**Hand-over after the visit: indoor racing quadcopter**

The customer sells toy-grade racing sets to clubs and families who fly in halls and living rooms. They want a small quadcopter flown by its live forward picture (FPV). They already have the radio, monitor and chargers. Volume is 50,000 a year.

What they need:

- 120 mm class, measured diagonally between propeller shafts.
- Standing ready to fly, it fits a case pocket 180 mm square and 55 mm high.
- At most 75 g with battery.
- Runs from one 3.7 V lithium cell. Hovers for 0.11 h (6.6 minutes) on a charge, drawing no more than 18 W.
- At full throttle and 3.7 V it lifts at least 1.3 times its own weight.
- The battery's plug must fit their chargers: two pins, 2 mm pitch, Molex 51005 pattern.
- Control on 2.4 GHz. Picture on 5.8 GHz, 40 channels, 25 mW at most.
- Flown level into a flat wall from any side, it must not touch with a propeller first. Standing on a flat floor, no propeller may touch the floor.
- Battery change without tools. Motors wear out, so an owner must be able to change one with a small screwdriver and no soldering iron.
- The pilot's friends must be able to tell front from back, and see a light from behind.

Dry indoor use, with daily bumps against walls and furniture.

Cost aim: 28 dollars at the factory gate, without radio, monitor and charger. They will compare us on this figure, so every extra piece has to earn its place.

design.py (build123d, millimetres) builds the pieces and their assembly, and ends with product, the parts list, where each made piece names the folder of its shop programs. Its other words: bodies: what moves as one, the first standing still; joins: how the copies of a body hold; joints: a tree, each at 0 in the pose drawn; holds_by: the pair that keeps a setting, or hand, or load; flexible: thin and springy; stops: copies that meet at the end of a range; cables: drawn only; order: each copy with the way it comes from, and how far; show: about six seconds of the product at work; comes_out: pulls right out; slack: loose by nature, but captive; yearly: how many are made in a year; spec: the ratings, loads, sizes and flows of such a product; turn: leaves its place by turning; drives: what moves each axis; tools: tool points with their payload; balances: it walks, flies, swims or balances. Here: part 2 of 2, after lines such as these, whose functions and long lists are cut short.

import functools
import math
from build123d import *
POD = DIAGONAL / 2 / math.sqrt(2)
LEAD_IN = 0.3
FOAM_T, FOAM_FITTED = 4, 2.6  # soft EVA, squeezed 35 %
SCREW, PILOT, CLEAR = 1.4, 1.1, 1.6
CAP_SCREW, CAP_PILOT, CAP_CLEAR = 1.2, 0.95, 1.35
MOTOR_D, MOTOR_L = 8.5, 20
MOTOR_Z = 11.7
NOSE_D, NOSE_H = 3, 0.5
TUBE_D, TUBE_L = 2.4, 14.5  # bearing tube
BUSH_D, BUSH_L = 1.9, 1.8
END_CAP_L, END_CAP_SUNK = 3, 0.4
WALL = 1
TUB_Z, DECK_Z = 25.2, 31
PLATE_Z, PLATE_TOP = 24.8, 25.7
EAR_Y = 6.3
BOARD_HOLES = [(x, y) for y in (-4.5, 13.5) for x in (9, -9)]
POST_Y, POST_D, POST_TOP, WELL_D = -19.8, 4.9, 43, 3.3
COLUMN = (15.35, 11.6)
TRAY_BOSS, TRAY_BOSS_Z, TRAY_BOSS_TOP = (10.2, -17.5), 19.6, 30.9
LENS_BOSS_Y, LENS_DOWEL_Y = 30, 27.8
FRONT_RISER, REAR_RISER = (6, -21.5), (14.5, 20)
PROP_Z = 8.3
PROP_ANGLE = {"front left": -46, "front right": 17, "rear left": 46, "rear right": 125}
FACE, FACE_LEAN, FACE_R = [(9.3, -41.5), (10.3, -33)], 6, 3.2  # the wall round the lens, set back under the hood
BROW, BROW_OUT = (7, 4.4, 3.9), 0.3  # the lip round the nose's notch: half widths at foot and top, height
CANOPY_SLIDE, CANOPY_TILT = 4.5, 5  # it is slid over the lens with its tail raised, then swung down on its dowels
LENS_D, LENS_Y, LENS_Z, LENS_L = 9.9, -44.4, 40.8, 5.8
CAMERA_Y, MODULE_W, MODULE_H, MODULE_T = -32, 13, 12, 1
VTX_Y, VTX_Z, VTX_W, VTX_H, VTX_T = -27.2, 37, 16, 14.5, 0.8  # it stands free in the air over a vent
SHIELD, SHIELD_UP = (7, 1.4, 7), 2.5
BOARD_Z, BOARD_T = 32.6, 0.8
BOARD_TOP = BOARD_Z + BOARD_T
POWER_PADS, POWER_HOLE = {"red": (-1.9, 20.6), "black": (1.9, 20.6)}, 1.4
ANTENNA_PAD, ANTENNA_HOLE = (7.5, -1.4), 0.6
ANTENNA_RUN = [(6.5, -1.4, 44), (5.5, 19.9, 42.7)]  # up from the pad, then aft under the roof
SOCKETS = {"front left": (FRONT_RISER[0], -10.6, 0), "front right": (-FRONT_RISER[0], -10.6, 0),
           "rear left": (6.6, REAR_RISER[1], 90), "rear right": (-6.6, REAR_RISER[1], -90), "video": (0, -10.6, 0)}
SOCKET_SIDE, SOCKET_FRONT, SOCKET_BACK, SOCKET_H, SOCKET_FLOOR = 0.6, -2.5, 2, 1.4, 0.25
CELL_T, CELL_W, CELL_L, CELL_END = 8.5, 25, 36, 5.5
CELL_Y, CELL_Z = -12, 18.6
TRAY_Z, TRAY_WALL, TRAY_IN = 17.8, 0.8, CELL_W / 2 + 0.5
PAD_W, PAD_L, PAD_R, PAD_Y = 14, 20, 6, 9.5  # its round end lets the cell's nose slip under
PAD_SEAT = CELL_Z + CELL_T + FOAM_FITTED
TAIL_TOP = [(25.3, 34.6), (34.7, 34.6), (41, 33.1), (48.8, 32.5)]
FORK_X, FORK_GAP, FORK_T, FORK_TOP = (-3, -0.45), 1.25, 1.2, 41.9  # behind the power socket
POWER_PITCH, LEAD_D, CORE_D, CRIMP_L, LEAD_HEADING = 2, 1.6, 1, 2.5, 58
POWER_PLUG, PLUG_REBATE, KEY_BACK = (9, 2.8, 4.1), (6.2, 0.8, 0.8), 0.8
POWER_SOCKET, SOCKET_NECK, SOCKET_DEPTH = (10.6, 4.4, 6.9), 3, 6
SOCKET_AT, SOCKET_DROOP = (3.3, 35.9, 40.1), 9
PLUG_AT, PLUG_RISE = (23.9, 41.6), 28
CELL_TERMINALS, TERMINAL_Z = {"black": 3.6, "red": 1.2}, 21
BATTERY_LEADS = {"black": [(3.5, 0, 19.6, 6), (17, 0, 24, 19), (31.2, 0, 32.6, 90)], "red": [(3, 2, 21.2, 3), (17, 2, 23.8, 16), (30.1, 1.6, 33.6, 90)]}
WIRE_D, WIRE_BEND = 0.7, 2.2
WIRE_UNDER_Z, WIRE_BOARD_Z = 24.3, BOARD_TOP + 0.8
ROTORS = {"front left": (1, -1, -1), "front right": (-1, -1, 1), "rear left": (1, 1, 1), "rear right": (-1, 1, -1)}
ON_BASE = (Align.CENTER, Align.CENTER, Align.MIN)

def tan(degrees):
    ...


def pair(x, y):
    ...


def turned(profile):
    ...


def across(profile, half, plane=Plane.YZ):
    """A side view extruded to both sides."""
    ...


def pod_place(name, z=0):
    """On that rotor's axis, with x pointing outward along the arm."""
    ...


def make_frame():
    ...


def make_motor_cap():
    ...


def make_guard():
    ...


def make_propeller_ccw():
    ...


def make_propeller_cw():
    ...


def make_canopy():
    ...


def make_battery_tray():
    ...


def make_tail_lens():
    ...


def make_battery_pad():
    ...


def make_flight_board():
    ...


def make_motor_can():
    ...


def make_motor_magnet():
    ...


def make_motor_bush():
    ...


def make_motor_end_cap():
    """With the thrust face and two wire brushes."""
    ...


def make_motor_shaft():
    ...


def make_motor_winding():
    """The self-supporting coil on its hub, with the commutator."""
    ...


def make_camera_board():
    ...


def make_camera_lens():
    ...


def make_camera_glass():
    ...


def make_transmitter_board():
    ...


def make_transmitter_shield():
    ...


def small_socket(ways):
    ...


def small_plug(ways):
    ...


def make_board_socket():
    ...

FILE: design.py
def make_lead_plug():
    return small_plug(2)


def make_video_socket():
    return small_socket(3)


def make_video_plug():
    return small_plug(3)


def make_power_socket():
    """Along x from the face that the leads enter. One side is open and shows the pins.
    Two keys in the other side's corners stop a reversed plug at the mouth, short of the pins."""
    (long, thick, high), (_, plug_t, plug_h), (_, key_t, key_h) = POWER_SOCKET, POWER_PLUG, PLUG_REBATE
    with BuildPart() as socket:
        side = [(0, plug_h / 2 + 0.3), (SOCKET_NECK - 0.8, plug_h / 2 + 0.3), (SOCKET_NECK + 0.6, high / 2), (long, high / 2)]
        add(across([*side, *((x, -z) for x, z in reversed(side))], thick / 2, Plane.XZ))
        with Locations((long, 0, 0)):
            Box(2 * SOCKET_DEPTH, plug_t + 0.1, plug_h + 0.1, mode=Mode.SUBTRACT)
            Box(SOCKET_DEPTH - 2, thick, plug_h - 0.4, mode=Mode.SUBTRACT)
        with Locations((long, -thick / 2, 0)):
            Box(2 * SOCKET_DEPTH, thick, plug_h - 0.4, mode=Mode.SUBTRACT)
        with Locations(*((long - SOCKET_DEPTH, plug_t / 2 - key_t + 0.05, side * (plug_h / 2 - key_h / 2 + 0.05)) for side in (1, -1))):
            Box(SOCKET_DEPTH - KEY_BACK, key_t, key_h, align=(Align.MIN, Align.MIN, Align.CENTER))
        with Locations(*(Location((0, 0, z), (0, 90, 0)) for z in POLE.values())):
            Cylinder(CORE_D / 2, CRIMP_L, align=ON_BASE, mode=Mode.SUBTRACT)
            Cylinder(0.4, long / 2, align=ON_BASE, mode=Mode.SUBTRACT)
    return socket.part


def make_power_pin():
    with BuildPart() as contact:
        with Locations(Location((CRIMP_L, 0, 0), (0, 90, 0))):
            Cylinder(0.4, 5.5, align=ON_BASE)
        chamfer(contact.edges().group_by(Axis.X)[-1], 0.2)
    return contact.part


def make_power_plug():
    """Along x from the face that the leads enter. Two rebates on one side clear the socket's keys."""
    long, thick, high = POWER_PLUG
    with BuildPart() as plug:
        Box(long, thick, high, align=(Align.MIN, Align.CENTER, Align.CENTER))
        chamfer(plug.faces().sort_by(Axis.X)[-1].edges(), LEAD_IN)
        with Locations(*((long, -thick / 2, side * (high - PLUG_REBATE[2]) / 2) for side in (1, -1))):
            Box(*PLUG_REBATE, align=(Align.MAX, Align.MIN, Align.CENTER), mode=Mode.SUBTRACT)
        with Locations(*(Location((CRIMP_L, 0, z), (0, 90, 0)) for z in POLE.values())):
            Cylinder(0.4, long, align=ON_BASE, mode=Mode.SUBTRACT)
    return plug.part


CELL_REAR = CELL_Y + CELL_L + CELL_END
LEAD_PLANE = Pos(*SOCKET_AT[:2]) * Rot(0, 0, LEAD_HEADING)
SOCKET_PLACE = LEAD_PLANE * Pos(0, 0, SOCKET_AT[2]) * Rot(0, SOCKET_DROOP, 0)
PLUG_PLACE = LEAD_PLANE * Pos(PLUG_AT[0], 0, PLUG_AT[1]) * Rot(0, 0, 180) * Rot(0, -PLUG_RISE, 0)
# To go in, the plug swings about the crossing of its axis with the socket's, and is then pushed home.
PLUG_CROSSING = (PLUG_AT[1] - SOCKET_AT[2] + PLUG_AT[0] * tan(PLUG_RISE)) / (tan(PLUG_RISE) - tan(SOCKET_DROOP))
PLUG_PIVOT = PLUG_CROSSING / math.cos(math.radians(SOCKET_DROOP))
PLUG_SWING = PLUG_RISE - SOCKET_DROOP
PLUG_PUSH = PLUG_PIVOT - (PLUG_CROSSING - PLUG_AT[0]) / math.cos(math.radians(PLUG_RISE)) - POWER_PLUG[0] - POWER_SOCKET[0] + SOCKET_DEPTH
POLE = {"red": POWER_PITCH / 2, "black": -POWER_PITCH / 2}


def spot(place, *point):
    return (place * Pos(*point)).position


def heading(place):
    return spot(place, 1, 0, 0) - place.position


def make_pigtail_lead(colour):
    """With a bare end that is soldered into the board, and one that is crimped in the socket. It crests in the fork, clear of the canopy's notch."""
    (x, y), up, out = POWER_PADS[colour], Vector(0, 0, 1), heading(SOCKET_PLACE)
    start, end = Vector(x, y, BOARD_TOP), spot(SOCKET_PLACE, 0, 0, POLE[colour])
    neck, rising = end + out * FORK_X[1], heading(LEAD_PLANE * Rot(0, -SOCKET_DROOP, 0))
    fork = neck + heading(LEAD_PLANE) * (FORK_X[0] - FORK_X[1])
    with BuildPart() as lead:
        with BuildLine() as path:
            Spline(start, (x * 0.6, y + 4.5, end.Z - 2), fork, tangents=(up, rising))
            TangentArc(fork, neck, tangent=rising)
            Line(neck, end)
        with BuildSketch(Plane(start, z_dir=up)):
            Circle(LEAD_D / 2)
        sweep(path=path.line)
        for point, way, length in ((start, -up, BOARD_T + 0.4), (end, out, CRIMP_L)):
            with Locations(Plane(point, z_dir=way).offset(-0.2)):
                Cylinder(CORE_D / 2, length + 0.2, align=ON_BASE)
    return lead.part


def make_battery_cell():
    with BuildPart() as cell:
        Box(CELL_W, CELL_L, CELL_T, align=(Align.CENTER, Align.MIN, Align.MIN))
        fillet(cell.edges().filter_by(Axis.Y), 1.5)
        fillet(cell.faces().sort_by(Axis.Y)[0].edges(), 1.2)
    return cell.part


def make_battery_end():
    """The folded tabs and the protection board, under tape."""
    with BuildPart() as end:
        with Locations((0, CELL_L, 1.4)):
            Box(CELL_W - 2, CELL_END, CELL_T - 2.4, align=(Align.CENTER, Align.MIN, Align.MIN))
        fillet(end.edges().filter_by(Axis.Y), 1)
    return end.part


def make_screw(d, length):
    """Pan head with a cross recess."""
    head, high, point = 1.92 * d, 0.83 * d, 0.8 * d
    with BuildPart() as screw:
        add(turned([(0, -length), (0.1 * d, -length), (d / 2, point - length), (d / 2, 0), (head / 2, 0), (head / 2, 0.58 * high), (0.35 * head, high), (0, high)]))
        with Locations((0, 0, high)):
            Box(d, 0.22 * d, high, mode=Mode.SUBTRACT)
            Box(0.22 * d, d, high, mode=Mode.SUBTRACT)
    return screw.part


def socket_place(name):
    x, y, turn = SOCKETS[name]
    return Location((x, y, BOARD_TOP), (0, 0, turn))


if __name__ == "__main__":
    DOWN, FORWARD = Rot(180, 0, 0), Rot(90, 0, 0)
    motors = [pod_place(name, MOTOR_Z) * DOWN for name in ROTORS]
    hub = {name: Location((sx * POD, sy * POD, PROP_Z), (0, 0, PROP_ANGLE[name])) for name, (sx, sy, _) in ROTORS.items()}
    camera, transmitter = Pos(0, CAMERA_Y, LENS_Z) * FORWARD, Pos(0, VTX_Y, VTX_Z) * FORWARD
    cap, guard, clockwise, anticlockwise = make_motor_cap(), make_guard(), make_propeller_cw(), make_propeller_ccw()
    can, magnet, bush, end_cap = make_motor_can(), make_motor_magnet(), make_motor_bush(), make_motor_end_cap()
    shaft, winding = make_motor_shaft(), make_motor_winding()
    board_socket, lead_plug, power_pin = make_board_socket(), make_lead_plug(), make_power_pin()
    cap_screw, short_screw, long_screw = make_screw(CAP_SCREW, 3.5), make_screw(SCREW, 4), make_screw(SCREW, 10)
    short_screws = [*(Pos(x, y, BOARD_TOP) for x, y in BOARD_HOLES), Pos(0, LENS_BOSS_Y, TAIL_TOP[0][1]), Pos(0, POST_Y, POST_TOP - WALL) * DOWN]
    long_screws = [*(Pos(x, y, TRAY_BOSS_Z) * DOWN for x, y in pair(*TRAY_BOSS)), *(Pos(x, y, PLATE_Z - TRAY_WALL) * DOWN for x, y in pair(*COLUMN))]
    assembly = Compound(children=[
        Location() * make_frame(),  # Frame-1
        Location() * make_canopy(),  # Canopy-1
        Location() * make_battery_tray(),  # Battery tray-1
        Location() * make_tail_lens(),  # Tail lens-1
        *[pod_place(name) * cap for name in ROTORS],  # Motor cap
        *[pod_place(name) * guard for name in ROTORS],  # Guard
        hub["front left"] * clockwise,  # Black propeller CW-1
        hub["front right"] * anticlockwise,  # Black propeller CCW-1
        hub["rear left"] * anticlockwise,  # White propeller CCW-1
        hub["rear right"] * clockwise,  # White propeller CW-1
        *[place * can for place in motors],  # Motor can
        *[place * magnet for place in motors],  # Motor magnet
        *[place * Pos(0, 0, z) * bush for place in motors for z in (NOSE_H - BUSH_L, -TUBE_L)],  # Motor bush
        *[place * end_cap for place in motors],  # Motor end cap
        *[place * shaft for place in motors],  # Motor shaft
        *[place * winding for place in motors],  # Motor winding
        Location((0, 0, BOARD_Z)) * make_flight_board(),  # Flight board-1
        *[socket_place(name) * board_socket for name in ROTORS],  # Board socket
        *[socket_place(name) * lead_plug for name in ROTORS],  # Lead plug
        socket_place("video") * make_video_socket(),  # Video socket-1
        socket_place("video") * make_video_plug(),  # Video plug-1
        camera * make_camera_board(),  # Camera board-1
        camera * make_camera_lens(),  # Camera lens-1
        camera * make_camera_glass(),  # Camera glass-1
        transmitter * make_transmitter_board(),  # Video transmitter-1
        transmitter * make_transmitter_shield(),  # Transmitter shield-1
        SOCKET_PLACE * make_power_socket(),  # Power socket-1
        *[SOCKET_PLACE * Pos(0, 0, z) * power_pin for z in POLE.values()],  # Power pin
        Location() * make_pigtail_lead("red"),  # Red pigtail lead-1
        Location() * make_pigtail_lead("black"),  # Black pigtail lead-1
        Location((0, PAD_Y, PAD_SEAT - FOAM_T)) * make_battery_pad(),  # Battery pad-1
        Location((0, CELL_Y, CELL_Z)) * make_battery_cell(),  # Battery cell-1
        Location((0, CELL_Y, CELL_Z)) * make_battery_end(),  # Battery end-1
        PLUG_PLACE * make_power_plug(),  # Battery plug-1
        *[pod_place(name, PLATE_Z) * Pos(0, y, 0) * DOWN * cap_screw for name in ROTORS for y in (EAR_Y, -EAR_Y)],  # Cap screw
        *[place * short_screw for place in short_screws],  # Short screw
        *[place * long_screw for place in long_screws],  # Long screw
    ])


# ---------------------------------------------------------------- wiring

def rounded(vector, digits=3):
    return [round(c, digits) for c in vector]


def wire(corners, finish, d=WIRE_D, beside=Vector(), bend=WIRE_BEND):
    """A wire along straight runs with rounded corners. beside: its offset from that line at the start, as one of a pair."""
    corners = [Vector(c) for c in corners]
    ways = [(b - a).normalized() for a, b in zip(corners, corners[1:])]
    line = [corners[0] + beside]
    for corner, u, v in zip(corners[1:], ways, ways[1:]):
        slip = beside.dot(v) / (1 + u.dot(v))
        line.append(corner + beside - u * slip)
        beside -= (u + v) * slip
    line.append(corners[-1] + beside)
    through = [(line[0], ways[0])]
    for corner, u, v in zip(line[1:], ways, ways[1:]):
        half = u.get_angle(v) / 2
        middle = corner + (v - u).normalized() * bend * (1 / math.cos(math.radians(half)) - 1)
        through += [(corner - u * bend * tan(half), u), (middle, (u + v).normalized()), (corner + v * bend * tan(half), v)]
    through.append((line[-1], ways[-1]))
    through = [a for a, b in zip(through, through[1:]) if (a[0] - b[0]).length > 0.1] + through[-1:]
    return {"d": d, "finish": f"{finish} plastic", "through": [["frame", rounded(point, 2), rounded(way)] for point, way in through]}


def motor_wires(name):
    """Over the can's rim, down the cap's ridge, under the arm, up through the floor and into the plug."""
    sx, sy, turn = ROTORS[name]
    pod, back, down = pod_place(name), MOTOR_Z + MOTOR_L - END_CAP_SUNK, -MOTOR_D / 2 - WIRE_D
    corners = [spot(pod, down + 2 * WIRE_BEND, 0, back), spot(pod, down + 2 * WIRE_BEND, 0, back + WIRE_BEND), spot(pod, down, 0, back + WIRE_BEND), spot(pod, down, 0, WIRE_UNDER_Z)]
    x, y = FRONT_RISER if sy < 0 else REAR_RISER
    run = [(6 - y, y - 6), (x, y - 6)] if sy < 0 else [(y, y)]
    corners += [*((sx * u, v, WIRE_UNDER_Z) for u, v in run), (sx * x, y, WIRE_UNDER_Z), (sx * x, y, WIRE_BOARD_Z), spot(socket_place(name), 0, SOCKET_FRONT, WIRE_BOARD_Z - BOARD_TOP)]
    beside = spot(pod, 0, WIRE_D / 2, 0) - pod.position
    plus, minus = ("red", "blue") if turn > 0 else ("white", "black")  # red and blue: clockwise seen from the shaft's end, which is below
    return [wire(corners, plus, beside=beside), wire(corners, minus, beside=-beside)]


def video_wires():
    """Supply and control from the plug, round the canopy's post to the transmitter; three short wires on to the camera; the antenna."""
    x, low, back = (POST_D / 2 + FRONT_RISER[0] - WIRE_D) / 2, LENS_Z - MODULE_H / 2, VTX_Y + VTX_T
    plug_y = SOCKETS["video"][1] + SOCKET_FRONT
    supply = [(x, y, WIRE_BOARD_Z) for x, y in ((x, back), (x, POST_Y + 1.6), (0, plug_y - 1.5), (0, plug_y))]
    y = CAMERA_Y + MODULE_T / 2
    loop = lambda at: [(at, y, low), (at, y, low - 3), (at, VTX_Y, low - 3)]
    aerial = (-SHIELD[0] / 2 - 1.5, back, VTX_Z + VTX_H / 2 - 1.5)
    return [*(wire(supply, colour, 0.6, Vector(side * 0.65, 0, 0)) for colour, side in (("red", -1), ("black", 0), ("white", 1))),
            *(wire(loop(at), colour, 0.4) for colour, at in (("red", -1.2), ("black", 0), ("yellow", 1.2))),
            wire([aerial, Vector(aerial) + Vector(0, 20, 0)], "grey", 1.1)]


def radio_antenna():
    """A quarter wave of solid wire, which keeps its bend: upright from the board, then under the roof, 9 to 11 above the board's planes."""
    return wire([(*ANTENNA_PAD, BOARD_TOP), *ANTENNA_RUN], "white")


def battery_lead(colour, finish):
    """From the protection board out under the tail, and round in a bight to the plug."""
    *run, bight = ([spot(LEAD_PLANE, *at), heading(LEAD_PLANE * Rot(0, -slope, 0))] for *at, slope in BATTERY_LEADS[colour])
    through = [("battery", (CELL_TERMINALS[colour], CELL_REAR, TERMINAL_Z), (0, 1, 0)), *(("battery", *place) for place in run), ("plug", *bight),
               ("plug", spot(PLUG_PLACE, 0, 0, POLE[colour]), heading(PLUG_PLACE))]
    return {"d": LEAD_D, "finish": finish, "through": [[body, rounded(point, 2), rounded(way)] for body, point, way in through]}


def copies(piece, *numbers):
    return [f"{piece}-{n}" for n in numbers]


def put(names, way, travel):
    return {"put": names, "from": way, "travel": travel}


def motor_copies(n):
    return [*(f"Motor {part}-{n}" for part in ("can", "magnet", "end cap", "shaft", "winding")), *copies("Motor bush", 2 * n - 1, 2 * n)]


UP, BELOW, FOUR = [0, 0, 1], [0, 0, -1], range(1, 5)
PROPELLERS = ["Black propeller CW-1", "Black propeller CCW-1", "White propeller CCW-1", "White propeller CW-1"]
BATTERY_COPIES = ["Battery cell-1", "Battery end-1"]
PIGTAIL_COPIES = ["Power socket-1", "Power pin-1", "Power pin-2", "Red pigtail lead-1", "Black pigtail lead-1"]
MOTOR = "coreless motor 8.5 x 20, shaft 1, 3.7 V, 2.2 A, 46000 rpm"
BATTERY = "lithium polymer battery 852540, 3.7 V, 650 mAh, 25 C, with protection board, leads and Molex 51005 plug"
PIGTAIL = "power pigtail for one-cell flight packs, socket of the Molex 51006 pattern on 20 AWG silicone leads"
CAMERA = "FPV camera module, 600 TV lines, 3.6 to 5.5 V, 0.4 W, M8 lens"
TRANSMITTER = "video transmitter module, 5.8 GHz, 25 mW, 40 channels, 3.3 to 5.5 V, 1 W, with wire antenna and one-wire control of channel and pit mode"
BLACK, WHITE, RED = "#161616 plastic", "#e6e2d8 plastic", "#c0283c plastic"


def flight(front_left, front_right, rear_left, rear_right):
    return {f"{name} rotor": 360 * turns * ROTORS[name][2] for name, turns in zip(ROTORS, (front_left, front_right, rear_left, rear_right))}


product = {
    "name": "Indoor FPV racing micro quadcopter",
    "yearly": 50000,
    "pieces": {
        "Frame": {"folder": "frame", "material": "PA6", "finish": BLACK},
        "Canopy": {"folder": "canopy", "material": "ABS", "finish": "#3f9a3a plastic"},
        "Battery tray": {"folder": "battery_tray", "material": "PA6", "finish": BLACK},
        "Tail lens": {"folder": "tail_lens", "material": "PC", "finish": "#7f9a2e plastic"},
        "Motor cap": {"folder": "motor_cap", "material": "PA6", "finish": BLACK},
        "Guard": {"folder": "guard", "material": "PA6", "finish": "#8fc04a plastic"},
        "Black propeller CW": {"folder": "propeller_cw", "material": "PP", "finish": BLACK},
        "Black propeller CCW": {"folder": "propeller_ccw", "material": "PP", "finish": BLACK},
        "White propeller CW": {"folder": "propeller_cw", "material": "PP", "finish": WHITE},
        "White propeller CCW": {"folder": "propeller_ccw", "material": "PP", "finish": WHITE},
        "Flight board": {"folder": "flight_board", "material": "FR4", "finish": "green"},
        "Battery pad": {"folder": "battery_pad", "material": "foam", "finish": "black foam"},
        "Motor can": {"bought": MOTOR, "material": "steel, nickel plated", "finish": "nickel", "grams": 1.9},
        "Motor magnet": {"bought": MOTOR, "material": "neodymium magnet", "finish": "nickel", "grams": 2.2},
        "Motor bush": {"bought": MOTOR, "material": "sintered bronze", "finish": "bronze", "grams": 0.03},
        "Motor end cap": {"bought": MOTOR, "material": "PBT-GF30", "finish": BLACK, "grams": 0.15},
        "Motor shaft": {"bought": MOTOR, "material": "stainless steel", "finish": "steel", "grams": 0.15},
        "Motor winding": {"bought": MOTOR, "material": "copper", "finish": "copper", "grams": 0.65},
        "Board socket": {"bought": "Molex Pico-EZmate 78171 socket, 2 pins, 3 A", "material": "LCP", "finish": WHITE, "grams": 0.03},
        "Lead plug": {"bought": "Molex Pico-EZmate 78172 plug, 2 pins, 3 A", "material": "PA6", "finish": BLACK, "grams": 0.03},
        "Video socket": {"bought": "Molex Pico-EZmate 78171 socket, 3 pins, 2.5 A", "material": "LCP", "finish": WHITE, "grams": 0.04},
        "Video plug": {"bought": "Molex Pico-EZmate 78172 plug, 3 pins, 2.5 A", "material": "PA6", "finish": BLACK, "grams": 0.04},
        "Camera board": {"bought": CAMERA, "material": "FR4", "finish": "green", "grams": 0.6},
        "Camera lens": {"bought": CAMERA, "material": "PC", "finish": BLACK, "grams": 1.6},
        "Camera glass": {"bought": CAMERA, "material": "glass", "finish": "#20262c plastic", "grams": 0.03},
        "Video transmitter": {"bought": TRANSMITTER, "material": "FR4", "finish": "green", "grams": 1},
        "Transmitter shield": {"bought": TRANSMITTER, "material": "nickel silver", "finish": "nickel", "grams": 0.5},
        "Power socket": {"bought": PIGTAIL, "material": "PA6", "finish": WHITE, "grams": 0.25},
        "Power pin": {"bought": PIGTAIL, "material": "brass, tinned", "finish": "tin", "grams": 0.023},
        "Red pigtail lead": {"bought": PIGTAIL, "material": "copper wire, silicone", "finish": RED, "grams": 0.15, "flexible": True},
        "Black pigtail lead": {"bought": PIGTAIL, "material": "copper wire, silicone", "finish": BLACK, "grams": 0.15, "flexible": True},
        "Battery cell": {"bought": BATTERY, "material": "foil pouch, lithium polymer", "finish": "#8c9c55 plastic", "grams": 15.2},
        "Battery end": {"bought": BATTERY, "material": "circuit board under tape", "finish": "silver foil", "grams": 0.8},
        "Battery plug": {"bought": BATTERY, "material": "PA6", "finish": WHITE, "grams": 0.2},
        "Cap screw": {"bought": "TAPPING 1.2x3.5", "finish": "blackened steel"},
        "Short screw": {"bought": "TAPPING 1.4x4"},
        "Long screw": {"bought": "TAPPING 1.4x10", "finish": "blackened steel"},
    },
    "bodies": {
        "frame": ["Frame-1"],
        **{f"{name} rotor": [f"Motor shaft-{n}", f"Motor winding-{n}", PROPELLERS[n - 1]] for n, name in zip(FOUR, ROTORS)},
        "battery": BATTERY_COPIES,
        "plug": ["Battery plug-1"],
    },
    "joins": [
        *([f"Motor can-{n}", "Frame-1", "press"] for n in FOUR),
        *([f"Guard-{n}", "Frame-1", how] for n in FOUR for how in ("press", "snap")),
        *([PROPELLERS[n - 1], f"Motor shaft-{n}", "press"] for n in FOUR),
        *([f"Board socket-{n}", "Flight board-1", "solder"] for n in FOUR),
        *([f"Lead plug-{n}", f"Board socket-{n}", "press"] for n in FOUR),  # plugged in, and held by its contacts and latch
        ["Video socket-1", "Flight board-1", "solder"],
        ["Video plug-1", "Video socket-1", "press"],
        ["Red pigtail lead-1", "Flight board-1", "solder"],
        ["Black pigtail lead-1", "Flight board-1", "solder"],
        *([f"{colour} pigtail lead-1", "Power socket-1", "crimp"] for colour in ("Red", "Black")),  # each lead is crimped in its pin
        *([f"Power pin-{n}", "Power socket-1", "press"] for n in (1, 2)),  # each pin latches in the housing
        ["Battery end-1", "Battery cell-1", "glue"],  # welded to the cell's tabs and taped on
        ["Camera lens-1", "Camera board-1", "glue"],
        ["Transmitter shield-1", "Video transmitter-1", "solder"],
        ["Camera board-1", "Frame-1", "press"],
        ["Video transmitter-1", "Frame-1", "press"],
        ["Battery pad-1", "Frame-1", "glue"],
    ],

    "joints": [
        *({"name": f"{name} rotor", "type": "hinge", "on": "frame", "moves": f"{name} rotor", "at": [sx * POD, sy * POD, MOTOR_Z], "axis": UP} for name, (sx, sy, _) in ROTORS.items()),
        {"name": "battery", "type": "slide", "on": "frame", "moves": "battery", "at": [0, CELL_Y + CELL_L / 2, CELL_Z + CELL_T / 2], "axis": [0, 1, 0],
         "range": [0, 46], "comes_out": True, "holds_by": ["Battery pad-1", "Battery cell-1"]},
        # The plug hangs free on its leads; this joint is the way that a hand takes it into the socket
        {"name": "plug", "type": "turn-slide", "on": "battery", "moves": "plug", "at": rounded(spot(SOCKET_PLACE, PLUG_PIVOT, 0, 0)), "axis": rounded(-heading(SOCKET_PLACE), 5),
         "about": rounded(heading(LEAD_PLANE * Rot(0, 0, -90)), 5), "range": {"turn": [0, PLUG_SWING], "slide": [0, round(PLUG_PUSH, 2)]}, "slack": True},
    ],
    "stops": [{"joint": "battery", "at": 0, "between": ["Battery cell-1", "Frame-1"]}],
    # Direct drive: 0.74 mN m an ampere, 0.57 ohm, 0.2 A idle; 0.06 ohm in each switch, shunt and plug, and 0.06 ohm in the common supply.
    # Propeller: thrust coefficient 0.06, power coefficient 0.03. Hover: 21,600 rpm, 0.86 mN m, 1.4 A, 17 g.
    # Full throttle: 26,000 rpm, 1.9 A and 25 g at 3.7 V; 28,600 rpm, 2.3 A and 30 g on a full cell. The peak is the stalled motor's, at 6.5 A.
    "drives": [{"joint": f"{name} rotor", "by": [f"Motor can-{n}", f"Motor shaft-{n}"], "rated": 0.0015, "peak": 0.0047, "speed": 26000 * 6, "brake": False} for n, name in zip(FOUR, ROTORS)],
    "tools": [{"on": "Camera lens-1", "at": [0, LENS_Y, LENS_Z], "payload_kg": 0}],  # it carries only its camera
    "balances": True,
    # VBAT: the cell, 3.7 V (4.2 full), 4.5 A in hover and 9.5 A at full throttle, through its protection board, battery plug, power socket and pigtail to J1.
    # +3V0: regulator U4 from VBAT, 60 mA, for the controller U1, the gyro and accelerometer U2 (I2C), the 2.4 GHz receiver U3 (SPI) and the lights D5 and D6.
    # Motors, 2.3 A each at most in flight, on low-side switches for 3 V gate drive (5 A, 20 A in pulses) with flyback diodes; red or white is plus, on pin 2: front left Q1, R18 and J2 (white, black),
    #   front right Q2, R19 and J3 (red, blue), rear left Q3, R20 and J4 (red, blue), rear right Q4, R21 and J5 (white, black). There are no brakes or encoders; the loop closes through U2.
    #   U1 reads each motor's 20 milliohm shunt. It lets the 6.5 A peak pass for 20 ms, then holds that motor to its plug's 3 A, and stops all four if it stays blocked for 0.5 s.
    # +5V: step-up converter U5 from VBAT, 0.55 A at most, through J6 to the transmitter, which feeds the camera (red, black) and takes its signal (yellow).
    #   J6's third wire (white) sets band and channel from the pilot's radio, and keeps the transmitter in its low-power pit mode until the motors are armed.
    # Antennas: 31 mm of wire on J7 rises into the canopy, aft on the left; the transmitter's lies forward on the right.
    "cables": [battery_lead("red", RED), battery_lead("black", BLACK), *(w for name in ROTORS for w in motor_wires(name)), *video_wires(), radio_antenna()],
    "order": [
        {"put": ["Frame-1"]},
        *(put(motor_copies(n), UP, 22) for n in FOUR),  # then each plug drops through the flange beside its can, and comes up through the floor
        put(copies("Motor cap", *FOUR), UP, 32),
        put(copies("Cap screw", *range(1, 9)), BELOW, 18),
        put(["Tail lens-1"], UP, 10),
        put(["Short screw-5"], UP, 8),
        {"group": "board", "steps": [{"put": ["Flight board-1"]}, put([*copies("Board socket", *FOUR), "Video socket-1"], UP, 5), put(PIGTAIL_COPIES, UP, 5)]},
        put(["@board"], UP, 15),
        put(copies("Short screw", *FOUR), UP, 12),
        put(["Camera board-1", "Camera lens-1", "Camera glass-1", "Video transmitter-1", "Transmitter shield-1"], UP, 16),  # wired to each other
        put([*copies("Lead plug", *FOUR), "Video plug-1"], UP, 12),  # they come on the motors' and the transmitter's leads
        {"put": ["Canopy-1"], "turn": {"at": [0, FACE[0][1] - BROW_OUT, DECK_Z], "axis": [1, 0, 0], "angle": CANOPY_TILT}, "path": [[0, -CANOPY_SLIDE, 0], [0, 0, 32]]},
        put(["Short screw-6"], BELOW, 24),
        put(["Battery pad-1"], BELOW, 10),
        put(["Battery tray-1"], BELOW, 15),
        put(copies("Long screw", *FOUR), BELOW, 28),
        put(copies("Guard", *FOUR), BELOW, 18),
        put(PROPELLERS, BELOW, 22),
        put([*BATTERY_COPIES, "Battery plug-1"], [0, 1, 0], 48),
    ],
    "show": [
        {"move": {"plug.turn": PLUG_SWING}, "seconds": 0.3},
        {"move": {"plug.slide": round(PLUG_PUSH, 2)}, "seconds": 0.4},
        {"light": True, "seconds": 0.3},
        {"move": flight(1, 1, 1, 1), "seconds": 0.7, "steady": True},  # armed, idling
        {"move": flight(7, 7, 7, 7), "seconds": 1.3, "steady": True},  # climb
        {"move": flight(11, 11, 13, 13), "seconds": 1.2, "steady": True},  # nose down, forward
        {"move": flight(17, 15, 17, 19), "seconds": 1.2, "steady": True},  # yaw
        {"move": flight(20, 18, 20, 22), "seconds": 1.1},  # land
    ],
    "spec": {"grams": 68, "volts": 3.7, "watts": 18, "run_hours": 0.11},  # watts in hover
}
